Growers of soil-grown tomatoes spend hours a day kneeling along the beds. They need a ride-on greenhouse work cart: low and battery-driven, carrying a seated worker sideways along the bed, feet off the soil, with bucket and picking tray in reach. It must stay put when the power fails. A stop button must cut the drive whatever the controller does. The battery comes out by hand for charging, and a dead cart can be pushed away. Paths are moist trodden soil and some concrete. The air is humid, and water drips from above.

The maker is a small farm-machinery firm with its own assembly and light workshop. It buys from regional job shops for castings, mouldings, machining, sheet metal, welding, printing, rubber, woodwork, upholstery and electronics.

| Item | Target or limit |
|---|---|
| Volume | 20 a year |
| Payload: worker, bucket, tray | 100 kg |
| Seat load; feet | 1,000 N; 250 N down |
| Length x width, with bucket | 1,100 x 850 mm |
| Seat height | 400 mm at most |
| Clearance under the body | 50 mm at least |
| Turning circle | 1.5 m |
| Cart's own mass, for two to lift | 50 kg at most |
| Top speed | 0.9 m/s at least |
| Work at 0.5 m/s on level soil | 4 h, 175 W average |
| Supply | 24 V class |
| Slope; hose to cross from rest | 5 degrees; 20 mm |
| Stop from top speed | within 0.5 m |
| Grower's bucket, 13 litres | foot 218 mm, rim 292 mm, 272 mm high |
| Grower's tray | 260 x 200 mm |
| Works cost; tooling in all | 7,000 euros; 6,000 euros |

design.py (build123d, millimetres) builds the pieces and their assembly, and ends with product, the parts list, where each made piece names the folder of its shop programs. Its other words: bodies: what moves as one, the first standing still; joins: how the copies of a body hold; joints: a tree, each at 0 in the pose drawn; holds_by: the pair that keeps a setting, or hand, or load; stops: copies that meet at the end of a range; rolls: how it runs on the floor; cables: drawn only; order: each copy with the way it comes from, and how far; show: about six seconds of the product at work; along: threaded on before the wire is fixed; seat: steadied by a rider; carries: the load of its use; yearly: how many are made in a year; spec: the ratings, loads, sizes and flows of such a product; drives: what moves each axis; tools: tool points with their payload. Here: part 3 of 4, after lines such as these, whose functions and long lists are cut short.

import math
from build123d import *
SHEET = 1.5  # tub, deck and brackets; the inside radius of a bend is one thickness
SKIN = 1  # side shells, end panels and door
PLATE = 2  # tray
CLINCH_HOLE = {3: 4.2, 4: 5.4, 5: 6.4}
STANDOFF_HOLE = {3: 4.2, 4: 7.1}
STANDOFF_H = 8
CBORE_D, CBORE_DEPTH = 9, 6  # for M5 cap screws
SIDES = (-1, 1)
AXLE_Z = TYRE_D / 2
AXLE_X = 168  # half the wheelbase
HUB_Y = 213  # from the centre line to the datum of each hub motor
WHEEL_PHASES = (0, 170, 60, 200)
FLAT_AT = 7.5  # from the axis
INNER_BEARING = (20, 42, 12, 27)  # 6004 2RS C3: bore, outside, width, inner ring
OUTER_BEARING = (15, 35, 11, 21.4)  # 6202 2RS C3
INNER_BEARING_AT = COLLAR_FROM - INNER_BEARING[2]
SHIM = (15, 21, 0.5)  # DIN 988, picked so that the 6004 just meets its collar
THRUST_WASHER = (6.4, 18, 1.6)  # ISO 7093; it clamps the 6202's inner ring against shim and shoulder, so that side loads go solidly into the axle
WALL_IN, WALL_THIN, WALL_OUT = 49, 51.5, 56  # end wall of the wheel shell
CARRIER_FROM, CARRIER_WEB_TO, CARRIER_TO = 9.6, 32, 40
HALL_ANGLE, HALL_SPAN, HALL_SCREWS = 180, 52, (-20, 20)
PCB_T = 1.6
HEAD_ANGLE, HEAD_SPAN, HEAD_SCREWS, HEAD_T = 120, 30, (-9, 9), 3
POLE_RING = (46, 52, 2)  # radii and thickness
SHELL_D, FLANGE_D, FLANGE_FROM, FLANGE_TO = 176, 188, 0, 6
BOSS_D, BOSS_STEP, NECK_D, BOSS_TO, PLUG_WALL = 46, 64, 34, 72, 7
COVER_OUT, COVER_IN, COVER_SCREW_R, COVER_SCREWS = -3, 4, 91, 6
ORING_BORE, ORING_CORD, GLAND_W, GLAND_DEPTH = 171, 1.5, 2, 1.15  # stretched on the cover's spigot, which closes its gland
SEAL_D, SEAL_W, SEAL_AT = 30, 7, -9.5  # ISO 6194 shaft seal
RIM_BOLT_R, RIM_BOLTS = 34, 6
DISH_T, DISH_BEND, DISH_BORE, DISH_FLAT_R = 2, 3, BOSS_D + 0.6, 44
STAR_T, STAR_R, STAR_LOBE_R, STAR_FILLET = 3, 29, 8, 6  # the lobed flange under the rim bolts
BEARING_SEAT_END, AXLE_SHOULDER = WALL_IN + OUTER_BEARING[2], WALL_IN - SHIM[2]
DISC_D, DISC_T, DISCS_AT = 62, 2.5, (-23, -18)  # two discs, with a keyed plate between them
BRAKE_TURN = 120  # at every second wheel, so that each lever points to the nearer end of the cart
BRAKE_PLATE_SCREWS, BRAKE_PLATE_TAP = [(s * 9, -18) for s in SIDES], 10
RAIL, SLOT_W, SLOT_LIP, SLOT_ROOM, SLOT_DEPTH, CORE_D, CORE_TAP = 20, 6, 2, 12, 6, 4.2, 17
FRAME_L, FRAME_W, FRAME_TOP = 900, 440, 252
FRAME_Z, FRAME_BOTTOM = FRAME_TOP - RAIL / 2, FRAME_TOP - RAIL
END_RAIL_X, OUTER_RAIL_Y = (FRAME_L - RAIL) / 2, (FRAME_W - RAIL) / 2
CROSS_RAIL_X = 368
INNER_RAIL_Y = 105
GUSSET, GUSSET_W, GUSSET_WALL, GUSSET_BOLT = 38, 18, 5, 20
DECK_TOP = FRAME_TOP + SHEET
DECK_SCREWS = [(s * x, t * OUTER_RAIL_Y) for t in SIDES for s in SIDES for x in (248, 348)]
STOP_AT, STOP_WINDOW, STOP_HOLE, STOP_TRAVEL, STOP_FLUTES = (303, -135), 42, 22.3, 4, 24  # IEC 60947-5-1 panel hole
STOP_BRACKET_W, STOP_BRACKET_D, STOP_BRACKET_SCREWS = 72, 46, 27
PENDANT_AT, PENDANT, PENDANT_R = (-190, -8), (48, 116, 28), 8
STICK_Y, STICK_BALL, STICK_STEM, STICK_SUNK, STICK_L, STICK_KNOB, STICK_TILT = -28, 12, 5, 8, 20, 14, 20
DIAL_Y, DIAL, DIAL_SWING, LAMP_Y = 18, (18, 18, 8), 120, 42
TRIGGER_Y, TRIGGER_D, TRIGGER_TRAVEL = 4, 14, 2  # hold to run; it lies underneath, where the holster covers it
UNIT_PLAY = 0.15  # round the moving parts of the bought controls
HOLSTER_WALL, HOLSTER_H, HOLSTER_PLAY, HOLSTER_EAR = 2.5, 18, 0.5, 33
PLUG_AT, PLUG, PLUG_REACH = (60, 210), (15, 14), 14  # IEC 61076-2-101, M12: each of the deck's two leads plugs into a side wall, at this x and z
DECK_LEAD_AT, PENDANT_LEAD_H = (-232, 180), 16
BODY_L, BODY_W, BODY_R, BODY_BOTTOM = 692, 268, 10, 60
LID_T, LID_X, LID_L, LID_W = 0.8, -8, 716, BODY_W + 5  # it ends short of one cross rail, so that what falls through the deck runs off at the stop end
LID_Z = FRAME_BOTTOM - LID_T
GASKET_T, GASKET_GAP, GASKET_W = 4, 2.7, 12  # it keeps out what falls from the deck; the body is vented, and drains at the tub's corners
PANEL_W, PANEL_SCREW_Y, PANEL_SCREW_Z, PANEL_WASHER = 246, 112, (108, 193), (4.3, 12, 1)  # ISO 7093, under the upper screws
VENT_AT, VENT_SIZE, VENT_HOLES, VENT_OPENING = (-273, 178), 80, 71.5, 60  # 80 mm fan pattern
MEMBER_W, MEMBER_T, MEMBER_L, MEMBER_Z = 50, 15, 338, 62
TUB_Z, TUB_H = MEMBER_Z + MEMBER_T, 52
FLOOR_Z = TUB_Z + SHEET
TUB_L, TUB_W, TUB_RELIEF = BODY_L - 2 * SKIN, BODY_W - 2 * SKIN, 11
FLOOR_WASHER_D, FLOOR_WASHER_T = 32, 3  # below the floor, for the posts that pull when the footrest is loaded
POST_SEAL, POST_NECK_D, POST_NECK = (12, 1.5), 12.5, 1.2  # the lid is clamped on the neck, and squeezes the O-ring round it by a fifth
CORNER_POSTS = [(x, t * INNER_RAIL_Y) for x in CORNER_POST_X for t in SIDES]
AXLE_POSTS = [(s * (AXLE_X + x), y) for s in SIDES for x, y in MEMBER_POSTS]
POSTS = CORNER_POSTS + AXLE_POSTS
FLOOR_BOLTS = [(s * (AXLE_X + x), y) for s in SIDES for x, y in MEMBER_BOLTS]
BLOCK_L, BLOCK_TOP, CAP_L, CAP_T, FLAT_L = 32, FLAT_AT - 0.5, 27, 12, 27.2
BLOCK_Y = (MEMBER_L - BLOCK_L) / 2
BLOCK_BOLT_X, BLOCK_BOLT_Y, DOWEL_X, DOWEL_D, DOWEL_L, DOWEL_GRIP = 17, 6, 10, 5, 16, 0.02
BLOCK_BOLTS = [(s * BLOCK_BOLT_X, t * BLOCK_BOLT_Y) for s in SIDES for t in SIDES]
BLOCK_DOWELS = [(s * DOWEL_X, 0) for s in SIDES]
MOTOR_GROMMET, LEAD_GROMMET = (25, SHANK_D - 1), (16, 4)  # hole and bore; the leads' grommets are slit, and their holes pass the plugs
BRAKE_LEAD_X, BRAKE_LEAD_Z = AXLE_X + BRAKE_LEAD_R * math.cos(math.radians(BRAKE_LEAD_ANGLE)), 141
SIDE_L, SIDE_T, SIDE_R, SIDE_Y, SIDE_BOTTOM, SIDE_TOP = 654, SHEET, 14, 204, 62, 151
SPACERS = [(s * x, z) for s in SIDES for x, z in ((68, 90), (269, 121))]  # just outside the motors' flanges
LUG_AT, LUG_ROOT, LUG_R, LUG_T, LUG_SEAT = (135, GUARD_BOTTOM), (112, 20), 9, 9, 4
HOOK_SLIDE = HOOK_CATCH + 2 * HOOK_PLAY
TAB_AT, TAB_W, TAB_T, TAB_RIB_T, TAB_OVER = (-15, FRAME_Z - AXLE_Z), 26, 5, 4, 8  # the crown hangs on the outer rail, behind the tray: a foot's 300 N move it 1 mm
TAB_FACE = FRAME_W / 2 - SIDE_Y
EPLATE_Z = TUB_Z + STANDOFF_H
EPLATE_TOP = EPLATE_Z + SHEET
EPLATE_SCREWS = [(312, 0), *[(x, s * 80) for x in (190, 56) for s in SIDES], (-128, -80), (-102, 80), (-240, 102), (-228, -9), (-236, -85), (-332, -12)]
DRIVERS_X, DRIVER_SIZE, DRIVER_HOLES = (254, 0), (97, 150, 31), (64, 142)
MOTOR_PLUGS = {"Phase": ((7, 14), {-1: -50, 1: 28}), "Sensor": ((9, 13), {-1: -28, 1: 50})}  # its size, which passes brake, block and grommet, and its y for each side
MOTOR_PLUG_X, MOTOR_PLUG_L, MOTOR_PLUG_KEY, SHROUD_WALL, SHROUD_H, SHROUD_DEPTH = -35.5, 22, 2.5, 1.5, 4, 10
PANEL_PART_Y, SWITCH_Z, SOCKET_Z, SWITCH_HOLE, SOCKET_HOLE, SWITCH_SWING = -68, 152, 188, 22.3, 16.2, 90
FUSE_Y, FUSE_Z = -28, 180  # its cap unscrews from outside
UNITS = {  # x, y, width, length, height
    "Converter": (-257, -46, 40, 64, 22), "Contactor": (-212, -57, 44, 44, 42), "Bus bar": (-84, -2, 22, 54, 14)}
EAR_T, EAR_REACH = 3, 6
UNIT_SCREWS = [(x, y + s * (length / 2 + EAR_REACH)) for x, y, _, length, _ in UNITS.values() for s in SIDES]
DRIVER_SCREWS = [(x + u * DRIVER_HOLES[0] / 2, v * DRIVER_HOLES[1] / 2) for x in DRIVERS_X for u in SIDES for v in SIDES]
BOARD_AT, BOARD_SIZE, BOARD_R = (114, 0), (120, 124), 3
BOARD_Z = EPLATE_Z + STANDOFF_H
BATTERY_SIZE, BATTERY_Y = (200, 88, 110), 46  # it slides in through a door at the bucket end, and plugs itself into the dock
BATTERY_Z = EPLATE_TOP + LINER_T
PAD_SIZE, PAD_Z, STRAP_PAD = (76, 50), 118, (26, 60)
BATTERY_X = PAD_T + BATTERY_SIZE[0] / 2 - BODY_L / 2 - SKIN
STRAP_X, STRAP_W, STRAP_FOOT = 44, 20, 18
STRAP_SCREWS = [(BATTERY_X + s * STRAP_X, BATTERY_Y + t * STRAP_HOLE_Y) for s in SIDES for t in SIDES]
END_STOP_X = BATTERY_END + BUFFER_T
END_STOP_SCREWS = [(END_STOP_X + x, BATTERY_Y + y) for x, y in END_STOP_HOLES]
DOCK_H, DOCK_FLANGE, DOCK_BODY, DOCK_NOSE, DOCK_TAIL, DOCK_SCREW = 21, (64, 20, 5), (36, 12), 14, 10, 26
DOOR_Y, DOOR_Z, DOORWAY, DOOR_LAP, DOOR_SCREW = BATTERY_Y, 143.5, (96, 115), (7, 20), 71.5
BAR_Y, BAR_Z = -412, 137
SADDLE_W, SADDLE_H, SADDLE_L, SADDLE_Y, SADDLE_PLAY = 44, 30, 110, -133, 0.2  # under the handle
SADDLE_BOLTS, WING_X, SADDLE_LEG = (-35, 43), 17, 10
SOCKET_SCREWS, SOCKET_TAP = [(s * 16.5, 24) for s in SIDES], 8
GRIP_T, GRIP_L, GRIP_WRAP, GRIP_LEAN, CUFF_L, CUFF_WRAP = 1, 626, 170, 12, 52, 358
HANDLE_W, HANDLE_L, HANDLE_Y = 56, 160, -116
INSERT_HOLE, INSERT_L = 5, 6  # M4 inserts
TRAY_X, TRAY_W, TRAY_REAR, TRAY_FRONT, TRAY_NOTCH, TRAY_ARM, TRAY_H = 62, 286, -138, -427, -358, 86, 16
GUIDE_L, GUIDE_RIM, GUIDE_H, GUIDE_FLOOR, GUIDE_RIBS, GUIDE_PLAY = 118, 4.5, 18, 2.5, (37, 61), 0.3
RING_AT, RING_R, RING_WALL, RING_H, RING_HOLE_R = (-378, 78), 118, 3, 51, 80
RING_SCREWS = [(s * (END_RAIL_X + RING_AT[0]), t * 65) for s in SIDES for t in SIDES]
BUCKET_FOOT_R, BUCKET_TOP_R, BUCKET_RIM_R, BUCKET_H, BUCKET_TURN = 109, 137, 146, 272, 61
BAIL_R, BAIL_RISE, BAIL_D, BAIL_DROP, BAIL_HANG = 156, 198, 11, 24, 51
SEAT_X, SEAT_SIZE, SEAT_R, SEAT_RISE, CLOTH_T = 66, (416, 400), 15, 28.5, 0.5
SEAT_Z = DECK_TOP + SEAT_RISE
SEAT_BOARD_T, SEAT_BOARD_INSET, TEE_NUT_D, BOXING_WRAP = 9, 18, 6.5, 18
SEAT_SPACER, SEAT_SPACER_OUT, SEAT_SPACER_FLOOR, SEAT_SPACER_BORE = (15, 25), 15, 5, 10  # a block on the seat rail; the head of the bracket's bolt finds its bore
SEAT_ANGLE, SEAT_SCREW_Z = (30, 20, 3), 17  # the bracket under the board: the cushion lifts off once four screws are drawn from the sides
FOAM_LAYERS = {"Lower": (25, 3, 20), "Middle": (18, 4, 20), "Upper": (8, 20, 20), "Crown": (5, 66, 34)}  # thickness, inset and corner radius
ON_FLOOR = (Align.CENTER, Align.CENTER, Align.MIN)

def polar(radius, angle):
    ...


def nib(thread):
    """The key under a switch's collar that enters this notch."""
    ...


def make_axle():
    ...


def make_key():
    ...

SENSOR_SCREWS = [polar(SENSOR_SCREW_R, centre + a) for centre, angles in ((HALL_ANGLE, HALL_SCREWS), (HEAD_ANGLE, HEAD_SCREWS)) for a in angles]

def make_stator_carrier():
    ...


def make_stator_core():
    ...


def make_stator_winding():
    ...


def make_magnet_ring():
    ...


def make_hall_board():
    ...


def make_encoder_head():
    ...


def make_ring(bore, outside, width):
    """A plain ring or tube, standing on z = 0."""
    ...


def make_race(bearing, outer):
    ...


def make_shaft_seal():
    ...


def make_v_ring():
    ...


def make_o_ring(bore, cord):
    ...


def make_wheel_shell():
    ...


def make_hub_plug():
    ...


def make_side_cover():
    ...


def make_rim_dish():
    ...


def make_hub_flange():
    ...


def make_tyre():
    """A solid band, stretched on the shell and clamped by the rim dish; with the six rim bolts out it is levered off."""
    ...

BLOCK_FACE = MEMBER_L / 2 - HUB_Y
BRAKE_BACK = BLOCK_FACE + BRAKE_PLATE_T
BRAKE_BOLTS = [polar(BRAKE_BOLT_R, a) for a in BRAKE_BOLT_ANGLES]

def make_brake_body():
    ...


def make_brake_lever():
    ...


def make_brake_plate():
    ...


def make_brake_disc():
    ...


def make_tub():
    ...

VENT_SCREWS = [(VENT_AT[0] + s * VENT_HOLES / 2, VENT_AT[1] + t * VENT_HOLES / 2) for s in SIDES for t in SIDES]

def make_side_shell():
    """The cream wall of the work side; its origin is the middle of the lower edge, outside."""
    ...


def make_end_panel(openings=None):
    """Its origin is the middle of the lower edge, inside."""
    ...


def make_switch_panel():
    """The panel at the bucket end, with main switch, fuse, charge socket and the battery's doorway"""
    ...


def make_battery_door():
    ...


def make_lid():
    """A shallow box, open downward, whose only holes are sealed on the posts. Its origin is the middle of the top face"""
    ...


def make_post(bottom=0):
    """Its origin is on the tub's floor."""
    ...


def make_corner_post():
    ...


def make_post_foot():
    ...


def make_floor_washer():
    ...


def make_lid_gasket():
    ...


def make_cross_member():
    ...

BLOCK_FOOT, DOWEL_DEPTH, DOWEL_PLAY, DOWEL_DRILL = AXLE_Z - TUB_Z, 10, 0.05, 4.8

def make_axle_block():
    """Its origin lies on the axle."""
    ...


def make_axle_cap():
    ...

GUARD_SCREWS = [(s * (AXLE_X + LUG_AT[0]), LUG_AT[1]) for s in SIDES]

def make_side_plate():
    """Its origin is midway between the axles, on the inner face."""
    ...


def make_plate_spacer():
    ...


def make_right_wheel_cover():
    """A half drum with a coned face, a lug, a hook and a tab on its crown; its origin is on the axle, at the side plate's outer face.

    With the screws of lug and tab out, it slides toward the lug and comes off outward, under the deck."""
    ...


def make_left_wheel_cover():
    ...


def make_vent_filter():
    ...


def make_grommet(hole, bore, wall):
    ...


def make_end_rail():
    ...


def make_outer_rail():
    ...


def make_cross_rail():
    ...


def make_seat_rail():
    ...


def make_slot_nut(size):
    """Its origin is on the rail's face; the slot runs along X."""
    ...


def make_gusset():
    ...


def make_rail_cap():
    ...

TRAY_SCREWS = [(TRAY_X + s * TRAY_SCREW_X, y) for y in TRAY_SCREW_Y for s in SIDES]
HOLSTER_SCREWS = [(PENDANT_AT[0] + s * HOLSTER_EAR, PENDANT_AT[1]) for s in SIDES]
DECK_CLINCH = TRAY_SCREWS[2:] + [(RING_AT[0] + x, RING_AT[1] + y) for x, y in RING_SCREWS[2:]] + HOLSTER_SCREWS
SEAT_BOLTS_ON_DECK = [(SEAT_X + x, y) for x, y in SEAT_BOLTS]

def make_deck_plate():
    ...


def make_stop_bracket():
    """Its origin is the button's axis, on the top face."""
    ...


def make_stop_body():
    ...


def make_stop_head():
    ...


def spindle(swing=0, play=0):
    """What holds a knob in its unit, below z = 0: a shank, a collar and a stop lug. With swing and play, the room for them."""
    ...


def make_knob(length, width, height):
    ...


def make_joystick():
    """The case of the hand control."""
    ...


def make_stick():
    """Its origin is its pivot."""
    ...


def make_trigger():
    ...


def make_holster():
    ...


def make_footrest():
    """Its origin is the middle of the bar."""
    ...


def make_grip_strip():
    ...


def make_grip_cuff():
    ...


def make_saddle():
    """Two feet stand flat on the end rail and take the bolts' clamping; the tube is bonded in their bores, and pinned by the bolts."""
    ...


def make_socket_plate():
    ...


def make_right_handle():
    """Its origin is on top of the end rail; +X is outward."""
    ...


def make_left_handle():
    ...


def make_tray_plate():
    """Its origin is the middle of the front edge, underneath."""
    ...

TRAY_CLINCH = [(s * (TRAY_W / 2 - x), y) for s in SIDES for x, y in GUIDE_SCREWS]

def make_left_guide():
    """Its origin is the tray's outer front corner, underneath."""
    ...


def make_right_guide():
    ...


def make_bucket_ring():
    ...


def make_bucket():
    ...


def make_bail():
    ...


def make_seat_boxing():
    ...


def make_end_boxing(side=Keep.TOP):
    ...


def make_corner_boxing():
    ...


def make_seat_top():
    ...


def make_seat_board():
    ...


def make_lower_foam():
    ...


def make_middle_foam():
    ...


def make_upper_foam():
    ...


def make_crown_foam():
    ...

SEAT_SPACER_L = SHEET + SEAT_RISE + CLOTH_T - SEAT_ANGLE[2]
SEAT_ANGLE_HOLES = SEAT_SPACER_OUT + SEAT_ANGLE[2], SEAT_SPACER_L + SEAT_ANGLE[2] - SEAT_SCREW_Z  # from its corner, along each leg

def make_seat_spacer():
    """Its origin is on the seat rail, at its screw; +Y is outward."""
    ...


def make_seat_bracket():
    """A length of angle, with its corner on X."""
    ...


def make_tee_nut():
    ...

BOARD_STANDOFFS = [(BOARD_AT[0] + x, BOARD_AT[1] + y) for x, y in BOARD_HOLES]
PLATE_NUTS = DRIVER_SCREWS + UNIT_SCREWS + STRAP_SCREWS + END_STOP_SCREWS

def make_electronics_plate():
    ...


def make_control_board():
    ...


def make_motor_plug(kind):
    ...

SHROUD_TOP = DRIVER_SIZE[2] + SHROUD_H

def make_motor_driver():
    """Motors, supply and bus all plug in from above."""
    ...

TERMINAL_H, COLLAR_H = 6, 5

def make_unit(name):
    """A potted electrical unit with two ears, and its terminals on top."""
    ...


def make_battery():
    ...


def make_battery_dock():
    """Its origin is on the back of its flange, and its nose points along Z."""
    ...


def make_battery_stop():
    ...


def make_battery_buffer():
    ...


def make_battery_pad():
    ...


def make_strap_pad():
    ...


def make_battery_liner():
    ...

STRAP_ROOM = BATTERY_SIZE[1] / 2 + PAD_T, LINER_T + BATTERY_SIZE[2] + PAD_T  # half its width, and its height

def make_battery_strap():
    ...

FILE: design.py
def make_panel_part(thread, reach, collar, cap=None):
    """A socket or fuse holder with its cap or plug, or the body of the main switch; it goes through a panel from outside, at z = 0."""
    with BuildPart() as part:
        Cylinder(thread / 2, 10, align=(Align.CENTER, Align.CENTER, Align.MAX))
        Cylinder(thread / 2 - 1, reach, align=(Align.CENTER, Align.CENTER, Align.MAX))
        Cylinder(collar / 2, COLLAR_H, align=ON_FLOOR)
        add(nib(thread))
        with Locations((0, 0, COLLAR_H)):
            if cap:
                Cylinder(cap[0] / 2, cap[1], align=ON_FLOOR)
            else:
                add(spindle(SWITCH_SWING, UNIT_PLAY), mode=Mode.SUBTRACT)
    return part.part


def make_panel_nut(thread):
    with BuildPart() as nut:
        with BuildSketch():
            RegularPolygon(thread / 2 + 3, 8, major_radius=False, rotation=22.5)
            Circle(thread / 2, mode=Mode.SUBTRACT)
        extrude(amount=4)
    return nut.part


# ================================================================ standard parts
HEADS = {"ISO4762": {3: (5.5, 3), 4: (7, 4), 5: (8.5, 5), 6: (10, 6)}, "ISO7380": {3: (5.7, 1.65), 4: (7.6, 2.2), 5: (9.5, 2.75), 6: (10.5, 3.3)},
         "ISO10642": {4: (8.96, 2.48)}, "ISO4017": {6: (10, 4)}}
HEX_KEY, THUMB_L = {3: 2, 4: 2.5, 5: 3, 6: 4}, 8

def make_screw(standard, size, length):
    across, high = HEADS[standard][size]
    with BuildPart() as screw:
        Cylinder(size / 2, length, align=(Align.CENTER, Align.CENTER, Align.MAX))
        if standard == "ISO4017":
            with BuildSketch():
                RegularPolygon(across / 2, 6, major_radius=False)
            extrude(amount=high)
            return screw.part
        if standard == "ISO4762":
            Cylinder(across / 2, high, align=ON_FLOOR)
        elif standard == "ISO10642":
            Cone(size / 2, across / 2, high, align=(Align.CENTER, Align.CENTER, Align.MAX))
        else:
            with BuildSketch(Plane.XZ):
                with BuildLine():
                    Polyline((across / 5, high), (0, high), (0, 0), (across / 2, 0), (across / 2, 0.15 * high))
                    RadiusArc((across / 2, 0.15 * high), (across / 5, high), -0.65 * across)
                make_face()
            revolve(axis=Axis.Z)
        with BuildSketch(Plane.XY.offset(0 if standard == "ISO10642" else high)):
            RegularPolygon(HEX_KEY[size] / 2, 6, major_radius=False)
        extrude(amount=-0.55 * high, mode=Mode.SUBTRACT)
    return screw.part


def make_thumb_screw():
    with BuildPart() as screw:
        Cylinder(4 / 2, THUMB_L, align=(Align.CENTER, Align.CENTER, Align.MAX))
        Cylinder(16 / 2, 3.5, align=ON_FLOOR)
    return screw.part


def make_clinch_nut(size):
    with BuildPart() as nut:
        across, high = {3: (6.3, 1.5), 4: (7.9, 2), 5: (8.7, 2)}[size]
        Cylinder(across / 2, high, align=ON_FLOOR)
        Cylinder(CLINCH_HOLE[size] / 2, 0.9, align=(Align.CENTER, Align.CENTER, Align.MAX))
        Hole(size / 2)
    return nut.part


def make_insert():
    with BuildPart() as insert:
        Cylinder(INSERT_HOLE / 2, INSERT_L, align=(Align.CENTER, Align.CENTER, Align.MAX))
        Hole(4 / 2)
    return insert.part


def make_dowel():
    with BuildPart() as dowel:
        Cylinder(DOWEL_D / 2, DOWEL_L, align=ON_FLOOR)
        chamfer(dowel.edges().filter_by(GeomType.CIRCLE), 0.5)
    return dowel.part


# ================================================================ where everything sits
UP, DOWN, RIGHT, LEFT, FRONT, BACK = (0, 0, 1), (0, 0, -1), (1, 0, 0), (-1, 0, 0), (0, -1, 0), (0, 1, 0)


def facing(point, way, along=None):
    """A place whose Z points that way, and whose X lies along the other."""
    return Location(Plane(Vector(*point), x_dir=along, z_dir=way))


def point(frame, *local):
    return tuple((frame * Pos(*local)).position)


def on_top(points, z):
    return [Pos(x, y, z) for x, y in points]


def within(frames, places):
    return [frame * place for frame in frames for place in places]


def ring_of(radius, count, z, way):
    return [facing((*polar(radius, 360 * k / count), z), way) for k in range(count)]


BOTH = [Location(), Rot(0, 0, 180)]  # the chassis is the same when turned end for end
HUBS = within(BOTH, [facing((x, -HUB_Y, AXLE_Z), FRONT, RIGHT) for x in (AXLE_X, -AXLE_X)])
WHEELS = [hub * Rot(0, 0, phase) for hub, phase in zip(HUBS, WHEEL_PHASES)]
BRAKES = [hub * Rot(0, 0, BRAKE_TURN * (k % 2)) for k, hub in enumerate(HUBS)]
BLOCKS = within(BOTH, [Pos(x, -BLOCK_Y, AXLE_Z) for x in (AXLE_X, -AXLE_X)])
GUARDS = within(HUBS, [Pos(0, 0, SIDE_Y - HUB_Y)])
TAB_NUTS = [guard * Pos(TAB_AT[0] * (-1) ** k, TAB_AT[1], TAB_FACE) for k, guard in enumerate(GUARDS)]
GUSSETS = [facing((s * (CROSS_RAIL_X + RAIL / 2), t * (OUTER_RAIL_Y - RAIL / 2), FRAME_Z), (0, 0, -s * t), (s, 0, 0)) for s in SIDES for t in SIDES]
SADDLES = [Pos(s * END_RAIL_X, SADDLE_Y, FRAME_TOP) for s in SIDES]
SOCKET_PLATES = within(SADDLES, [facing((0, -SADDLE_L / 2, 0), FRONT, RIGHT)])
WING_HOLES = [(s * WING_X, y) for s in SIDES for y in SADDLE_BOLTS]
RING_SCREWS_ON_DECK = [(RING_AT[0] + x, RING_AT[1] + y) for x, y in RING_SCREWS]
STOP_RAIL_FACE = -INNER_RAIL_Y - RAIL / 2
BUCKET = Pos(*RING_AT, DECK_TOP + RING_WALL) * Rot(0, 0, BUCKET_TURN)
BAR = Pos(0, BAR_Y, BAR_Z)
BOARD_TOP, SEAT_BOARD_TOP = BOARD_Z + PCB_T, SEAT_Z + CLOTH_T + SEAT_BOARD_T
FOAM_Z = [SEAT_BOARD_TOP + sum(t for t, *_ in list(FOAM_LAYERS.values())[:k]) for k in range(len(FOAM_LAYERS))]
TUB_IN_X, TUB_IN_Y, PANEL_OUT = TUB_L / 2 - SHEET, TUB_W / 2 - SHEET, BODY_L / 2 + SKIN
DOOR = facing((-PANEL_OUT, DOOR_Y, DOOR_Z), LEFT, FRONT)
MAIN_SWITCH = facing((-PANEL_OUT, PANEL_PART_Y, SWITCH_Z), LEFT, UP)
CONTROL = Pos(*PENDANT_AT, DECK_TOP + HOLSTER_WALL)
SEAT = Pos(SEAT_X, 0, SEAT_Z)
SEAT_SPACERS = [Pos(x, y, FRAME_TOP) * BOTH[y < 0] for x, y in SEAT_BOLTS_ON_DECK]
FUSE = facing((-PANEL_OUT, FUSE_Y, FUSE_Z), LEFT, UP)
DOCK = facing((END_STOP_X, BATTERY_Y, EPLATE_TOP + DOCK_H), LEFT, FRONT)
STRAPS = [Pos(BATTERY_X + s * STRAP_X, BATTERY_Y, EPLATE_TOP) for s in SIDES]
DRIVERS = [Pos(x, 0, EPLATE_TOP) for x in DRIVERS_X]
DRIVER_OF = (0, 1, 1, 0)  # for each wheel
WALL_SOCKETS = within(BOTH, [facing((PLUG_AT[0], -BODY_W / 2, PLUG_AT[1]), FRONT, RIGHT)])

PLACES = {
    "Tub": [Pos(0, 0, TUB_Z)],
    "Cross member": within(BOTH, [Pos(AXLE_X, 0, MEMBER_Z)]),
    "Floor bolt": on_top(FLOOR_BOLTS, FLOOR_Z),
    "Post": on_top(AXLE_POSTS, FLOOR_Z),
    **dict.fromkeys(["Post foot", "Corner post"], on_top(CORNER_POSTS, FLOOR_Z)),
    "Floor washer": on_top(CORNER_POSTS, TUB_Z - FLOOR_WASHER_T),
    "Post seal": on_top(POSTS, LID_Z - POST_NECK / 2),
    "Corner post screw": [facing((x, y, TUB_Z - FLOOR_WASHER_T), DOWN) for x, y in CORNER_POSTS],
    "Axle post screw": [facing((x, y, MEMBER_Z + CBORE_DEPTH), DOWN) for x, y in AXLE_POSTS],
    "Wall nut": within(BOTH, [facing((x, -TUB_IN_Y, z), BACK) for x, z in SPACERS]),
    "End nut": within(BOTH, [facing((TUB_IN_X, s * PANEL_SCREW_Y, PANEL_SCREW_Z[0]), LEFT) for s in SIDES]),
    "Floor standoff": on_top(EPLATE_SCREWS, TUB_Z),
    "Side shell": within(BOTH, [Pos(0, -BODY_W / 2, BODY_BOTTOM)]),
    "Corner nut": within(BOTH, [facing((s * TUB_L / 2, -PANEL_SCREW_Y, PANEL_SCREW_Z[1]), (-s, 0, 0)) for s in SIDES]),
    "Vent nut": within(BOTH, [facing((x, -TUB_W / 2, z), BACK) for x, z in VENT_SCREWS]),
    "Vent filter": within(BOTH, [facing((VENT_AT[0], -BODY_W / 2, VENT_AT[1]), FRONT, RIGHT)]),
    "Vent screw": within(BOTH, [facing((x, -BODY_W / 2 - 4, z), FRONT) for x, z in VENT_SCREWS]),
    "Motor grommet": within(HUBS, [Pos(0, 0, TUB_IN_Y - HUB_Y)]),
    "Brake grommet": within(BOTH, [facing((s * BRAKE_LEAD_X, -TUB_W / 2, BRAKE_LEAD_Z), FRONT) for s in SIDES]),
    "End panel": [Pos(BODY_L / 2, 0, BODY_BOTTOM)],
    "Switch panel": [BOTH[1] * Pos(BODY_L / 2, 0, BODY_BOTTOM)],
    "Panel washer": within(BOTH, [facing((PANEL_OUT, s * PANEL_SCREW_Y, PANEL_SCREW_Z[1]), RIGHT) for s in SIDES]),
    "Panel screw": within(BOTH, [facing((PANEL_OUT + washer, s * PANEL_SCREW_Y, z), RIGHT) for s in SIDES for z, washer in zip(PANEL_SCREW_Z, (0, PANEL_WASHER[2]))]),
    "Lid": [Pos(LID_X, 0, FRAME_BOTTOM)],
    "Lid gasket": [Pos(0, 0, LID_Z - GASKET_T)],
    "Dowel": within(BLOCKS, on_top(BLOCK_DOWELS, -BLOCK_FOOT - DOWEL_L / 2)),
    "Axle block": BLOCKS,
    "Axle cap": within(BLOCKS, [Pos(0, 0, FLAT_AT)]),
    "Cap bolt": within(BLOCKS, on_top(BLOCK_BOLTS, FLAT_AT + CAP_T)),
    "Plate spacer": within(BOTH, [facing((x, -BODY_W / 2, z), FRONT) for x, z in SPACERS]),
    "Side plate": within(BOTH, [facing((0, SIDE_T - SIDE_Y, AXLE_Z), FRONT, RIGHT)]),
    "Plate bolt": within(BOTH, [facing((x, -SIDE_Y, z), FRONT) for x, z in SPACERS]),
    "Brake plate": within(HUBS, [Pos(0, 0, BLOCK_FACE)]),
    "Brake plate screw": within(HUBS, on_top(BRAKE_PLATE_SCREWS, BRAKE_BACK)),
    **dict.fromkeys(["Brake body", "Brake lever"], BRAKES),
    "Brake disc": within(WHEELS, [Pos(0, 0, z) for z in DISCS_AT]),
    "Brake screw": within(HUBS, [facing((x, y, BLOCK_FACE), DOWN) for x, y in BRAKE_BOLTS]),
    "Right wheel cover": GUARDS[::2],
    "Left wheel cover": GUARDS[1::2],
    "Lug nut": within(BOTH, [facing((x, SIDE_T - SIDE_Y, AXLE_Z + z), BACK) for x, z in GUARD_SCREWS]),
    "Lug screw": within(BOTH, [facing((x, -SIDE_Y - LUG_SEAT, AXLE_Z + z), FRONT) for x, z in GUARD_SCREWS]),
    "Tab nut": TAB_NUTS,
    "Tab screw": within(TAB_NUTS, [Pos(0, 0, TAB_T)]),
    **dict.fromkeys(["Axle", "Key", "Stator carrier", "Stator core", "Stator winding"], HUBS),
    "Hall board": within(HUBS, [Pos(0, 0, CARRIER_FROM - PCB_T) * Rot(0, 0, HALL_ANGLE)]),
    "Encoder head": within(HUBS, [Pos(0, 0, CARRIER_FROM - HEAD_T) * Rot(0, 0, HEAD_ANGLE)]),
    "Sensor screw": within(HUBS, [facing((x, y, CARRIER_FROM - PCB_T), DOWN) for x, y in SENSOR_SCREWS]),
    "Shim": within(HUBS, [Pos(0, 0, AXLE_SHOULDER)]),
    "Thrust washer": within(HUBS, [Pos(0, 0, BEARING_SEAT_END)]),
    "Thrust screw": within(HUBS, [Pos(0, 0, BEARING_SEAT_END + THRUST_WASHER[2])]),
    "Cover bearing inner": within(HUBS, [Pos(0, 0, INNER_BEARING_AT)]),
    "Cover bearing outer": within(WHEELS, [Pos(0, 0, INNER_BEARING_AT)]),
    "Shell bearing inner": within(HUBS, [Pos(0, 0, WALL_IN)]),
    "Shell bearing outer": within(WHEELS, [Pos(0, 0, WALL_IN)]),
    **dict.fromkeys(["Wheel shell", "Magnet ring", "Side cover", "V-ring", "Tyre", "Rim dish"], WHEELS),
    "Pole ring": within(WHEELS, [Pos(0, 0, COVER_IN)]),
    "Shaft seal": within(WHEELS, [Pos(0, 0, SEAL_AT)]),
    "O-ring": within(WHEELS, [Pos(0, 0, FLANGE_FROM + GLAND_DEPTH / 2)]),
    "Cover screw": within(WHEELS, ring_of(COVER_SCREW_R, COVER_SCREWS, COVER_OUT, DOWN)),
    "Hub flange": within(WHEELS, [Pos(0, 0, WALL_OUT + DISH_T)]),
    "Rim bolt": within(WHEELS, ring_of(RIM_BOLT_R, RIM_BOLTS, WALL_OUT + DISH_T + STAR_T, UP)),
    "Hub plug": within(WHEELS, [Pos(0, 0, BOSS_TO)]),
    "Electronics plate": [Pos(0, 0, EPLATE_Z)],
    "Plate screw": on_top(EPLATE_SCREWS, EPLATE_TOP),
    "Motor driver": DRIVERS,
    **{f"{kind} plug": [DRIVERS[n] * Pos(MOTOR_PLUG_X, ys[SIDES[k // 2]], SHROUD_TOP - SHROUD_DEPTH) for k, n in enumerate(DRIVER_OF)] for kind, (_, ys) in MOTOR_PLUGS.items()},
    **{name: [Pos(x, y, EPLATE_TOP)] for name, (x, y, *_) in UNITS.items()},
    "Unit nut": [facing((x, y, EPLATE_Z), DOWN) for x, y in PLATE_NUTS],
    "Unit screw": on_top(DRIVER_SCREWS + UNIT_SCREWS, EPLATE_TOP + EAR_T),
    "Board standoff": on_top(BOARD_STANDOFFS, EPLATE_Z),
    "Control board": [Pos(*BOARD_AT, BOARD_Z)],
    "Board screw": on_top(BOARD_STANDOFFS, BOARD_TOP),
    "Battery stop": [Pos(END_STOP_X, BATTERY_Y, EPLATE_TOP)],
    **dict.fromkeys(["Battery dock", "Battery buffer"], [DOCK]),
    "Dock screw": within([DOCK], [facing((s * DOCK_SCREW, 0, -PLATE), DOWN) for s in SIDES]),
    "Battery liner": [Pos(BATTERY_X + 1, BATTERY_Y, EPLATE_TOP)],
    "Battery strap": STRAPS,
    "Strap pad": within(STRAPS, [*[facing((0, s * STRAP_ROOM[0], STRAP_ROOM[1] / 2), (0, -s, 0), RIGHT) for s in SIDES], facing((0, 0, STRAP_ROOM[1]), DOWN, RIGHT)]),
    "Strap screw": on_top(STRAP_SCREWS, EPLATE_TOP + SHEET) + on_top(END_STOP_SCREWS, EPLATE_TOP + PLATE),
    "Battery": [Pos(BATTERY_X, BATTERY_Y, BATTERY_Z)],
    "Battery door": [DOOR],
    "Battery pad": [facing((-PANEL_OUT, BATTERY_Y, PAD_Z), RIGHT, BACK)],
    "Door nut": within([DOOR], [facing((0, s * DOOR_SCREW, -SKIN), DOWN) for s in SIDES]),
    "Door screw": within([DOOR], [Pos(0, s * DOOR_SCREW, SKIN) for s in SIDES]),
    "Main switch": [MAIN_SWITCH],
    "Switch knob": [MAIN_SWITCH * Pos(0, 0, COLLAR_H)],
    "Switch nut": [facing((-BODY_L / 2, PANEL_PART_Y, SWITCH_Z), RIGHT)],
    "Fuse holder": [FUSE],
    "Fuse nut": [facing((-BODY_L / 2, FUSE_Y, FUSE_Z), RIGHT)],
    "Charge socket": [facing((-PANEL_OUT, PANEL_PART_Y, SOCKET_Z), LEFT, UP)],
    "Socket nut": [facing((-BODY_L / 2, PANEL_PART_Y, SOCKET_Z), RIGHT)],
    "Seat rail": [Pos(0, s * INNER_RAIL_Y, FRAME_Z) for s in SIDES],
    "Cross rail": within(BOTH, [Pos(CROSS_RAIL_X, 0, FRAME_Z) * Rot(0, 0, 90)]),
    "Outer rail": within(BOTH, [Pos(0, -OUTER_RAIL_Y, FRAME_Z)]),
    "End rail": within(BOTH, [Pos(END_RAIL_X, 0, FRAME_Z) * Rot(0, 0, 90)]),
    "Cross rail screw": within(BOTH, [facing((CROSS_RAIL_X + RAIL / 2 - CBORE_DEPTH, s * INNER_RAIL_Y, FRAME_Z), RIGHT) for s in SIDES]),
    "Outer rail screw": within(BOTH, [facing((s * CROSS_RAIL_X, CBORE_DEPTH - FRAME_W / 2, FRAME_Z), FRONT) for s in SIDES]),
    "End rail screw": within(BOTH, [facing((FRAME_L / 2 - CBORE_DEPTH, s * OUTER_RAIL_Y, FRAME_Z), RIGHT) for s in SIDES]),
    "Rail cap": [facing((s * END_RAIL_X, t * FRAME_W / 2, FRAME_Z), (0, t, 0), RIGHT) for t in SIDES for s in SIDES],
    "Gusset": GUSSETS,
    "Cross gusset nut": within(GUSSETS, [facing((0, GUSSET_BOLT, 0), RIGHT, BACK)]),
    "Cross gusset screw": within(GUSSETS, [facing((GUSSET_WALL, GUSSET_BOLT, 0), RIGHT)]),
    "Outer gusset nut": within(GUSSETS, [facing((GUSSET_BOLT, 0, 0), BACK, RIGHT)]),
    "Outer gusset screw": within(GUSSETS, [facing((GUSSET_BOLT, GUSSET_WALL, 0), BACK)]),
    "Deck plate": [Pos(0, 0, FRAME_TOP)],
    "Deck nut": on_top(DECK_SCREWS, FRAME_TOP),
    "Deck screw": on_top(DECK_SCREWS, DECK_TOP),
    "Deck clinch nut": [facing((x, y, FRAME_TOP), DOWN) for x, y in DECK_CLINCH],
    "Post bolt": on_top(POSTS, FRAME_TOP - CBORE_DEPTH),
    "Deck grommet": [Pos(*DECK_LEAD_AT, FRAME_TOP)],
    **dict.fromkeys(["Stop bracket", "Stop body", "Stop head"], [Pos(*STOP_AT, FRAME_TOP)]),
    "Stop nut": [facing((*STOP_AT, FRAME_TOP - SHEET), DOWN, RIGHT)],
    "Bracket nut": [facing((STOP_AT[0] + s * STOP_BRACKET_SCREWS, STOP_RAIL_FACE, FRAME_Z), FRONT, RIGHT) for s in SIDES],
    "Bracket screw": [facing((STOP_AT[0] + s * STOP_BRACKET_SCREWS, STOP_RAIL_FACE - SHEET, FRAME_Z), FRONT) for s in SIDES],
    "Holster": [Pos(*PENDANT_AT, DECK_TOP)],
    "Joystick screw": on_top(HOLSTER_SCREWS, DECK_TOP + EAR_T),
    "Joystick": [CONTROL],
    "Stick": [CONTROL * Pos(0, STICK_Y, PENDANT[2] - STICK_SUNK)],
    "Speed dial": [CONTROL * Pos(0, DIAL_Y, PENDANT[2])],
    "Trigger": [CONTROL * Pos(0, TRIGGER_Y, 0)],
    "Stop socket": WALL_SOCKETS[:1],
    "Control socket": WALL_SOCKETS[1:],
    "Control socket nut": within(WALL_SOCKETS, [facing((0, 0, -SKIN), DOWN, RIGHT)]),
    "Footrest": [BAR],
    "Grip strip": [BAR * Rot(-GRIP_LEAN, 0, 0)],
    "Grip cuff": [BAR * Pos(s * (GRIP_L + CUFF_L) / 2, 0, 0) * Rot(60, 0, 0) for s in SIDES],
    "Saddle": SADDLES,
    "Saddle nut": within(SADDLES, [facing((0, y, 0), UP, BACK) for y in SADDLE_BOLTS]),
    "Saddle bolt": within(SADDLES, on_top([(0, y) for y in SADDLE_BOLTS], SADDLE_H)),
    "Socket plate": SOCKET_PLATES,
    "Socket screw": within(SOCKET_PLATES, on_top(SOCKET_SCREWS, PLATE)),
    "Left handle": [Pos(-END_RAIL_X, HANDLE_Y, FRAME_TOP)],
    "Right handle": [Pos(END_RAIL_X, HANDLE_Y, FRAME_TOP)],
    "Handle insert": within(SADDLES, [facing((x, y, SADDLE_H), DOWN) for x, y in WING_HOLES]),
    "Handle screw": within(SADDLES, [facing((x, y, 0), DOWN) for x, y in WING_HOLES]),
    "Tray plate": [Pos(TRAY_X, TRAY_FRONT, DECK_TOP)],
    "Tray nut": on_top(TRAY_SCREWS[:2], FRAME_TOP),
    "Tray screw": on_top(TRAY_SCREWS, DECK_TOP + PLATE),
    "Left guide": [Pos(TRAY_X - TRAY_W / 2, TRAY_FRONT, DECK_TOP)],
    "Right guide": [Pos(TRAY_X + TRAY_W / 2, TRAY_FRONT, DECK_TOP)],
    "Guide nut": [facing((TRAY_X + x, TRAY_FRONT + y, DECK_TOP), DOWN) for x, y in TRAY_CLINCH],
    "Guide screw": on_top([(TRAY_X + x, TRAY_FRONT + y) for x, y in TRAY_CLINCH], DECK_TOP + PLATE + GUIDE_FLOOR),
    "Bucket ring": [Pos(*RING_AT, DECK_TOP)],
    "Ring nut": [facing((x, y, FRAME_TOP), UP, BACK) for x, y in RING_SCREWS_ON_DECK[:2]],
    "Ring screw": on_top(RING_SCREWS_ON_DECK, DECK_TOP + RING_WALL),
    "Bucket": [BUCKET],
    "Bail": [BUCKET * Pos(0, 0, BUCKET_H - BAIL_DROP) * Rot(-BAIL_HANG, 0, 0)],
    **dict.fromkeys(["Seat spacer", "Seat nut"], SEAT_SPACERS),
    "Spacer screw": within(SEAT_SPACERS, [Pos(0, 0, SEAT_SPACER_FLOOR)]),
    "Seat bracket": within(SEAT_SPACERS, [facing((0, SEAT_ANGLE_HOLES[0], SEAT_SPACER_L + SEAT_ANGLE[2]), DOWN, RIGHT)]),
    "Seat bolt": within(SEAT_SPACERS, [facing((0, 0, SEAT_SPACER_L), DOWN)]),
    "Seat screw": within(SEAT_SPACERS, [facing((0, SEAT_ANGLE_HOLES[0], SEAT_SCREW_Z), BACK)]),
    "Seat board": [Pos(SEAT_X, 0, SEAT_Z + CLOTH_T)],
    "Tee nut": on_top(SEAT_BOLTS_ON_DECK, SEAT_BOARD_TOP),
    **{f"{layer} foam": [Pos(SEAT_X, 0, z)] for layer, z in zip(FOAM_LAYERS, FOAM_Z)},
    "Seat boxing": [SEAT * turn * Pos(0, -SEAT_SIZE[1] / 2, 0) for turn in BOTH],
    **dict.fromkeys(["End boxing", "Corner boxing"], [SEAT * turn * Rot(0, 0, 90) * Pos(0, -SEAT_SIZE[0] / 2, 0) for turn in BOTH]),
    "Seat top": [SEAT],
}

# All screws come with a locking patch. On the rim bolts it also seals the thread, as their holes open into the motor.
SCREWS = {  # standard, size, length
    "Floor bolt": ("ISO7380", 6, 12), "Corner post screw": ("ISO7380", 5, 20), "Axle post screw": ("ISO4762", 5, 25), "Vent screw": ("ISO7380", 4, 8),
    "Panel screw": ("ISO7380", 4, 8), "Cap bolt": ("ISO4762", 6, 60), "Plate bolt": ("ISO4762", 5, 80), "Brake screw": ("ISO7380", 4, 10),
    "Lug screw": ("ISO7380", 5, 10), "Sensor screw": ("ISO7380", 3, 6), "Cover screw": ("ISO7380", 3, 8), "Rim bolt": ("ISO4017", 6, 12),
    "Plate screw": ("ISO7380", 4, 8), "Unit screw": ("ISO7380", 4, 8), "Board screw": ("ISO7380", 3, 6),
    "Strap screw": ("ISO7380", 4, 6), "Cross rail screw": ("ISO4762", 5, 25), "Outer rail screw": ("ISO4762", 5, 25), "End rail screw": ("ISO4762", 5, 25),
    "Cross gusset screw": ("ISO4762", 5, 10), "Outer gusset screw": ("ISO4762", 5, 10), "Deck screw": ("ISO7380", 4, 6), "Post bolt": ("ISO4762", 5, 25),
    "Bracket screw": ("ISO7380", 4, 6), "Joystick screw": ("ISO7380", 4, 8), "Saddle bolt": ("ISO7380", 5, 35), "Socket screw": ("ISO7380", 3, 8),
    "Handle screw": ("ISO4762", 4, 35), "Tray screw": ("ISO4762", 4, 8), "Guide screw": ("ISO7380", 3, 6), "Ring screw": ("ISO7380", 4, 10),
    "Seat bolt": ("ISO4762", 5, 12), "Spacer screw": ("ISO4762", 5, 10), "Seat screw": ("ISO4762", 5, 12), "Brake plate screw": ("ISO10642", 4, 12),
    "Tab screw": ("ISO7380", 5, 10), "Thrust screw": ("ISO7380", 6, 10), "Dock screw": ("ISO7380", 4, 6)}
SLOT_NUTS = {"Cross gusset nut": 5, "Outer gusset nut": 5, "Saddle nut": 5, "Seat nut": 5, "Tab nut": 5, "Deck nut": 4, "Bracket nut": 4, "Tray nut": 4, "Ring nut": 4}
CLINCH_NUTS = {"Wall nut": 5, "Door nut": 4, "End nut": 4, "Corner nut": 4, "Vent nut": 4, "Lug nut": 5, "Unit nut": 4, "Deck clinch nut": 4, "Guide nut": 3}
SWITCH_REACH, FUSE_REACH, SOCKET_REACH, SOCKET_POLE_Y = 45, 45, 24, 3


def copies(name, piece):
    return [place * piece for place in PLACES[name]]


def screws(name):
    return copies(name, make_screw(*SCREWS[name]))


if __name__ == "__main__":
    assembly = Compound(children=[
        *copies("Tub", make_tub()),  # Tub
        *copies("Cross member", make_cross_member()),  # Cross member
        *screws("Floor bolt"),  # Floor bolt
        *copies("Post", make_post()),  # Post
        *copies("Post foot", make_post_foot()),  # Post foot
        *copies("Corner post", make_corner_post()),  # Corner post
        *copies("Floor washer", make_floor_washer()),  # Floor washer
        *copies("Post seal", make_o_ring(*POST_SEAL)),  # Post seal
        *screws("Corner post screw"),  # Corner post screw
        *screws("Axle post screw"),  # Axle post screw
        *copies("Wall nut", make_clinch_nut(5)),  # Wall nut
        *copies("End nut", make_clinch_nut(4)),  # End nut
        *copies("Floor standoff", make_ring(4, STANDOFF_HOLE[4], STANDOFF_H)),  # Floor standoff
        *copies("Side shell", make_side_shell()),  # Side shell
        *copies("Corner nut", make_clinch_nut(4)),  # Corner nut
        *copies("Vent nut", make_clinch_nut(4)),  # Vent nut
        *copies("Vent filter", make_vent_filter()),  # Vent filter
        *screws("Vent screw"),  # Vent screw
        *copies("Motor grommet", make_grommet(*MOTOR_GROMMET, SHEET + SKIN)),  # Motor grommet
        *copies("Brake grommet", make_grommet(*LEAD_GROMMET, SKIN)),  # Brake grommet
        *copies("End panel", make_end_panel()),  # End panel
        *copies("Switch panel", make_switch_panel()),  # Switch panel
        *copies("Panel washer", make_ring(*PANEL_WASHER)),  # Panel washer
        *screws("Panel screw"),  # Panel screw
        *copies("Lid", make_lid()),  # Lid
        *copies("Lid gasket", make_lid_gasket()),  # Lid gasket
        *copies("Dowel", make_dowel()),  # Dowel
        *copies("Axle block", make_axle_block()),  # Axle block
        *copies("Axle cap", make_axle_cap()),  # Axle cap
        *screws("Cap bolt"),  # Cap bolt
        *copies("Plate spacer", make_plate_spacer()),  # Plate spacer
        *copies("Side plate", make_side_plate()),  # Side plate
        *screws("Plate bolt"),  # Plate bolt
        *copies("Brake plate", make_brake_plate()),  # Brake plate
        *screws("Brake plate screw"),  # Brake plate screw
        *copies("Brake body", make_brake_body()),  # Brake body
        *copies("Brake lever", make_brake_lever()),  # Brake lever
        *copies("Brake disc", make_brake_disc()),  # Brake disc
        *screws("Brake screw"),  # Brake screw
        *copies("Right wheel cover", make_right_wheel_cover()),  # Right wheel cover
        *copies("Left wheel cover", make_left_wheel_cover()),  # Left wheel cover

        *copies("Lug nut", make_clinch_nut(5)),  # Lug nut
        *screws("Lug screw"),  # Lug screw
        *copies("Tab nut", make_slot_nut(SLOT_NUTS["Tab nut"])),  # Tab nut
        *screws("Tab screw"),  # Tab screw
        *copies("Axle", make_axle()),  # Axle
        *copies("Key", make_key()),  # Key
        *copies("Stator carrier", make_stator_carrier()),  # Stator carrier
        *copies("Stator core", make_stator_core()),  # Stator core
        *copies("Stator winding", make_stator_winding()),  # Stator winding
        *copies("Hall board", make_hall_board()),  # Hall board
        *copies("Encoder head", make_encoder_head()),  # Encoder head
        *screws("Sensor screw"),  # Sensor screw
        *copies("Shim", make_ring(*SHIM)),  # Shim
        *copies("Thrust washer", make_ring(*THRUST_WASHER)),  # Thrust washer
        *screws("Thrust screw"),  # Thrust screw
        *copies("Cover bearing inner", make_race(INNER_BEARING, outer=False)),  # Cover bearing inner
        *copies("Cover bearing outer", make_race(INNER_BEARING, outer=True)),  # Cover bearing outer
        *copies("Shell bearing inner", make_race(OUTER_BEARING, outer=False)),  # Shell bearing inner
        *copies("Shell bearing outer", make_race(OUTER_BEARING, outer=True)),  # Shell bearing outer
        *copies("Wheel shell", make_wheel_shell()),  # Wheel shell
        *copies("Magnet ring", make_magnet_ring()),  # Magnet ring
        *copies("Side cover", make_side_cover()),  # Side cover
        *copies("Tyre", make_tyre()),  # Tyre
        *copies("Rim dish", make_rim_dish()),  # Rim dish
        *copies("Pole ring", make_ring(2 * POLE_RING[0], 2 * POLE_RING[1], POLE_RING[2])),  # Pole ring
        *copies("Shaft seal", make_shaft_seal()),  # Shaft seal
        *copies("V-ring", make_v_ring()),  # V-ring
        *copies("O-ring", make_o_ring(ORING_BORE, ORING_CORD)),  # O-ring
        *screws("Cover screw"),  # Cover screw
        *copies("Hub flange", make_hub_flange()),  # Hub flange
        *screws("Rim bolt"),  # Rim bolt
        *copies("Hub plug", make_hub_plug()),  # Hub plug
        *copies("Electronics plate", make_electronics_plate()),  # Electronics plate
        *screws("Plate screw"),  # Plate screw
        *copies("Motor driver", make_motor_driver()),  # Motor driver
        *copies("Phase plug", make_motor_plug("Phase")),  # Phase plug
        *copies("Sensor plug", make_motor_plug("Sensor")),  # Sensor plug
        *copies("Converter", make_unit("Converter")),  # Converter
        *copies("Contactor", make_unit("Contactor")),  # Contactor
        *copies("Bus bar", make_unit("Bus bar")),  # Bus bar
        *copies("Unit nut", make_clinch_nut(4)),  # Unit nut
        *screws("Unit screw"),  # Unit screw
        *copies("Board standoff", make_ring(3, STANDOFF_HOLE[3], STANDOFF_H)),  # Board standoff
        *copies("Control board", make_control_board()),  # Control board
        *screws("Board screw"),  # Board screw
        *copies("Battery stop", make_battery_stop()),  # Battery stop
        *copies("Battery dock", make_battery_dock()),  # Battery dock
        *screws("Dock screw"),  # Dock screw
        *copies("Battery buffer", make_battery_buffer()),  # Battery buffer
        *copies("Battery liner", make_battery_liner()),  # Battery liner
        *copies("Battery strap", make_battery_strap()),  # Battery strap
        *copies("Strap pad", make_strap_pad()),  # Strap pad
        *screws("Strap screw"),  # Strap screw
        *copies("Battery", make_battery()),  # Battery
        *copies("Battery door", make_battery_door()),  # Battery door
        *copies("Battery pad", make_battery_pad()),  # Battery pad
        *copies("Door nut", make_clinch_nut(4)),  # Door nut
        *copies("Door screw", make_thumb_screw()),  # Door screw
        *copies("Main switch", make_panel_part(22, SWITCH_REACH, 44)),  # Main switch
        *copies("Switch knob", make_knob(38, 12, 16)),  # Switch knob
        *copies("Switch nut", make_panel_nut(22)),  # Switch nut
        *copies("Fuse holder", make_panel_part(22, FUSE_REACH, 28, (20, 14))),  # Fuse holder
        *copies("Fuse nut", make_panel_nut(22)),  # Fuse nut
        *copies("Charge socket", make_panel_part(16, SOCKET_REACH, 22, (19, 7))),  # Charge socket
        *copies("Socket nut", make_panel_nut(16)),  # Socket nut
        *copies("Seat rail", make_seat_rail()),  # Seat rail
        *copies("Cross rail", make_cross_rail()),  # Cross rail
        *copies("Outer rail", make_outer_rail()),  # Outer rail
        *copies("End rail", make_end_rail()),  # End rail
        *screws("Cross rail screw"),  # Cross rail screw
        *screws("Outer rail screw"),  # Outer rail screw
        *screws("End rail screw"),  # End rail screw
        *copies("Rail cap", make_rail_cap()),  # Rail cap
        *copies("Gusset", make_gusset()),  # Gusset
        *copies("Cross gusset nut", make_slot_nut(SLOT_NUTS["Cross gusset nut"])),  # Cross gusset nut
        *screws("Cross gusset screw"),  # Cross gusset screw
        *copies("Outer gusset nut", make_slot_nut(SLOT_NUTS["Outer gusset nut"])),  # Outer gusset nut
        *screws("Outer gusset screw"),  # Outer gusset screw
        *copies("Deck plate", make_deck_plate()),  # Deck plate
        *copies("Deck nut", make_slot_nut(SLOT_NUTS["Deck nut"])),  # Deck nut
        *screws("Deck screw"),  # Deck screw
        *copies("Deck clinch nut", make_clinch_nut(4)),  # Deck clinch nut
        *screws("Post bolt"),  # Post bolt
        *copies("Deck grommet", make_grommet(*LEAD_GROMMET, SHEET)),  # Deck grommet
        *copies("Stop bracket", make_stop_bracket()),  # Stop bracket
        *copies("Stop body", make_stop_body()),  # Stop body
        *copies("Stop head", make_stop_head()),  # Stop head
        *copies("Stop nut", make_panel_nut(22)),  # Stop nut
        *copies("Bracket nut", make_slot_nut(SLOT_NUTS["Bracket nut"])),  # Bracket nut
        *screws("Bracket screw"),  # Bracket screw
        *copies("Holster", make_holster()),  # Holster
        *screws("Joystick screw"),  # Joystick screw
        *copies("Joystick", make_joystick()),  # Joystick
        *copies("Stick", make_stick()),  # Stick
        *copies("Speed dial", make_knob(*DIAL)),  # Speed dial
        *copies("Trigger", make_trigger()),  # Trigger
        *copies("Stop socket", make_panel_part(16, PLUG_REACH, 20, PLUG)),  # Stop socket
        *copies("Control socket", make_panel_part(16, PLUG_REACH, 20, PLUG)),  # Control socket
        *copies("Control socket nut", make_panel_nut(16)),  # Control socket nut
        *copies("Footrest", make_footrest()),  # Footrest
        *copies("Grip strip", make_grip_strip()),  # Grip strip
        *copies("Grip cuff", make_grip_cuff()),  # Grip cuff
        *copies("Saddle", make_saddle()),  # Saddle
        *copies("Saddle nut", make_slot_nut(SLOT_NUTS["Saddle nut"])),  # Saddle nut
        *screws("Saddle bolt"),  # Saddle bolt
        *copies("Socket plate", make_socket_plate()),  # Socket plate
        *screws("Socket screw"),  # Socket screw
        *copies("Left handle", make_left_handle()),  # Left handle
        *copies("Right handle", make_right_handle()),  # Right handle
        *copies("Handle insert", make_insert()),  # Handle insert
        *screws("Handle screw"),  # Handle screw
        *copies("Tray plate", make_tray_plate()),  # Tray plate
        *copies("Tray nut", make_slot_nut(SLOT_NUTS["Tray nut"])),  # Tray nut
        *screws("Tray screw"),  # Tray screw
        *copies("Left guide", make_left_guide()),  # Left guide
        *copies("Right guide", make_right_guide()),  # Right guide
        *copies("Guide nut", make_clinch_nut(3)),  # Guide nut
        *screws("Guide screw"),  # Guide screw
        *copies("Bucket ring", make_bucket_ring()),  # Bucket ring
        *copies("Ring nut", make_slot_nut(SLOT_NUTS["Ring nut"])),  # Ring nut
        *screws("Ring screw"),  # Ring screw
        *copies("Bucket", make_bucket()),  # Bucket
        *copies("Bail", make_bail()),  # Bail
        *copies("Seat spacer", make_seat_spacer()),  # Seat spacer
        *copies("Seat nut", make_slot_nut(SLOT_NUTS["Seat nut"])),  # Seat nut
        *screws("Spacer screw"),  # Spacer screw
        *copies("Seat bracket", make_seat_bracket()),  # Seat bracket
        *screws("Seat screw"),  # Seat screw
        *screws("Seat bolt"),  # Seat bolt
        *copies("Seat board", make_seat_board()),  # Seat board
        *copies("Tee nut", make_tee_nut()),  # Tee nut
        *copies("Lower foam", make_lower_foam()),  # Lower foam
        *copies("Middle foam", make_middle_foam()),  # Middle foam
        *copies("Upper foam", make_upper_foam()),  # Upper foam
        *copies("Crown foam", make_crown_foam()),  # Crown foam
        *copies("Seat boxing", make_seat_boxing()),  # Seat boxing
        *copies("End boxing", make_end_boxing()),  # End boxing
        *copies("Corner boxing", make_corner_boxing()),  # Corner boxing
        *copies("Seat top", make_seat_top()),  # Seat top
    ])


# ================================================================ the product
def named(*pieces):
    """All copies of these pieces."""
    return [f"{piece}-{k + 1}" for piece in pieces for k in range(len(PLACES[piece]))]


def share(k, parts, *pieces):
    """The copies of these pieces that belong to the k-th of several like sub-assemblies."""
    return [name for piece in pieces for each in [len(PLACES[piece]) // parts] for name in named(piece)[k * each:(k + 1) * each]]


def near(piece, axis, sign):
    """The copies of a piece that lie on one side of the middle."""
    return [name for name, place in zip(named(piece), PLACES[piece]) if getattr(place.position, axis) * sign > 0]


def put(names, way=None, travel=60):
    names = [names] if isinstance(names, str) else names
    return {"put": names, "from": way, "travel": travel} if way else {"put": names}


def aside(name, steps, way, travel):
    """A group that is built on the bench, and then put in."""
    return [{"group": name, "steps": steps}, put("@" + name, way, travel)]


def scaled(way, length):
    return tuple(length * v for v in way)


def against(way):
    return scaled(way, -1)


OUTWARD, ENDWARD = (FRONT, BACK), (RIGHT, LEFT)
WHEEL_NAMES = ["front right wheel", "rear right wheel", "rear left wheel", "front left wheel"]
TURNING = ["Wheel shell", "Magnet ring", "Side cover", "Tyre", "Rim dish", "Hub flange", "Pole ring", "Shaft seal", "V-ring", "O-ring", "Cover screw", "Rim bolt", "Hub plug",
           "Cover bearing outer", "Shell bearing outer", "Brake disc"]


def wheel_steps(k):
    """Each bearing is pressed in by its outer ring, with retaining compound, and then slides on to the axle. The shell comes down the guide arbor."""
    out, mine = OUTWARD[k // 2], lambda *pieces: share(k, 4, *pieces)
    back = against(out)
    cover = [put(mine("Side cover")), put(mine("Shaft seal"), out, 30), put(mine("Cover bearing inner", "Cover bearing outer"), out, 25), put(mine("Pole ring", "O-ring"), out, 20), put(mine("V-ring"), back, 25)]
    rotor = [put(mine("Wheel shell")), put(mine("Shell bearing inner", "Shell bearing outer"), back, 65), put(mine("Magnet ring"), back, 50)]
    return [
        put(mine("Axle")), put(mine("Key"), UP, 15), put(mine("Stator carrier"), out, 60), put(mine("Stator core", "Stator winding"), out, 60),
        put(mine("Hall board", "Encoder head"), back, 100), put(mine("Sensor screw"), back, 20), put(mine("Shim"), out, 20),
        *aside(f"side cover {k + 1}", cover, back, 100), *aside(f"rotor {k + 1}", rotor, out, 70), put(mine("Cover screw"), back, 20),
        put(mine("Thrust washer"), out, 20), put(mine("Thrust screw"), out, 30), put(mine("Hub plug"), out, 20), put(mine("Tyre"), out, 80), put(mine("Rim dish"), out, 30), put(mine("Hub flange"), out, 20), put(mine("Rim bolt"), out, 20)]


def brake_steps(k):
    """The brake is released by its lever until the wheel is in, so that its discs find the hexagon."""
    out, mine = OUTWARD[k // 2], lambda *pieces: share(k, 4, *pieces)
    return aside(f"brake {k + 1}", [put(mine("Axle block")), put(mine("Brake plate"), out, 20), put(mine("Brake plate screw"), out, 20),
                                    put(mine("Brake body", "Brake lever", "Brake disc"), out, 30), put(mine("Brake screw"), against(out), 50)], UP, 110)


def side_steps(k):
    out, mine = OUTWARD[k], lambda *pieces: share(k, 2, *pieces)
    back = against(out)
    shell = [put(mine("Side shell")), put(mine("Vent nut"), back, 40), put(mine("Corner nut")[:1], ENDWARD[k], 20), put(mine("Corner nut")[1:], ENDWARD[1 - k], 20),
             put(mine("Vent filter"), out, 20), put(mine("Vent screw"), out, 20), put(mine("Brake grommet"), out, 15),
             put(("Stop socket-1", "Control socket-1")[k], out, 30), put(mine("Control socket nut"), back, 20)]
    plate = [put(mine("Side plate")), put(mine("Lug nut"), back, 15)]
    covers = [{"put": mine(f"{hand} wheel cover"), "path": [scaled(lug, HOOK_SLIDE), scaled(out, 10), scaled(lug, -HOOK_SLIDE - 4), scaled(out, 85)]}
              for hand, lug in (("Right", ENDWARD[k]), ("Left", ENDWARD[1 - k]))]
    return [
        *aside(f"shell {k + 1}", shell, out, 60), put(mine("Motor grommet"), out, 15), put(mine("Dowel"), UP, 30), *brake_steps(2 * k), *brake_steps(2 * k + 1),
        put(mine("Plate spacer"), out, 40), *aside(f"side plate {k + 1}", plate, out, 60), put(mine("Plate bolt"), out, 90),
        *aside(WHEEL_NAMES[2 * k], wheel_steps(2 * k), out, 100), *aside(WHEEL_NAMES[2 * k + 1], wheel_steps(2 * k + 1), out, 100),
        put(mine("Axle cap"), UP, 120), put(mine("Cap bolt"), UP, 120), *covers, put(mine("Lug screw"), out, 20)]


def rail_with_nuts(rail, nuts, along, way):
    return aside(rail, [put(rail), put(nuts, along, FRAME_L)], way, 60)


def handle_steps(k, name):
    return [*aside(name, [put(name + "-1"), put(share(k, 2, "Handle insert"), DOWN, 50)], UP, 60), put(share(k, 2, "Handle screw"), DOWN, 50)]


def strap_steps(k):
    pads = [put(pad, way, 30) for pad, way in zip(share(k, 2, "Strap pad"), (BACK, FRONT, DOWN))]
    return aside(f"strap {k + 1}", [put(share(k, 2, "Battery strap")), *pads], UP, 60)


ELECTRONICS_STEPS = [
    put("Electronics plate-1"), put(named("Board standoff", "Unit nut"), DOWN, 15), put(named("Motor driver", "Battery liner", *UNITS), UP), put(named("Unit screw"), UP),
    put("Control board-1", UP), put(named("Board screw"), UP), *strap_steps(0), *strap_steps(1),
    *aside("dock", [put("Battery stop-1"), put("Battery dock-1", LEFT, 30), put(named("Dock screw"), RIGHT, 30), put("Battery buffer-1", LEFT, 30)], UP, 60), put(named("Strap screw"), UP)]
BOXING = ["Seat boxing", "End boxing", "Corner boxing"]
SEAT_STEPS = [
    put("Seat board-1"), put(named("Tee nut"), UP, 20), *[put(f"{layer} foam-1", UP) for layer in FOAM_LAYERS],
    *[put(name, way) for name, way in zip(named(*BOXING), (*OUTWARD, *ENDWARD, *ENDWARD))], put("Seat top-1", UP), put(named("Seat bracket"), DOWN), put(named("Seat bolt"), DOWN)]
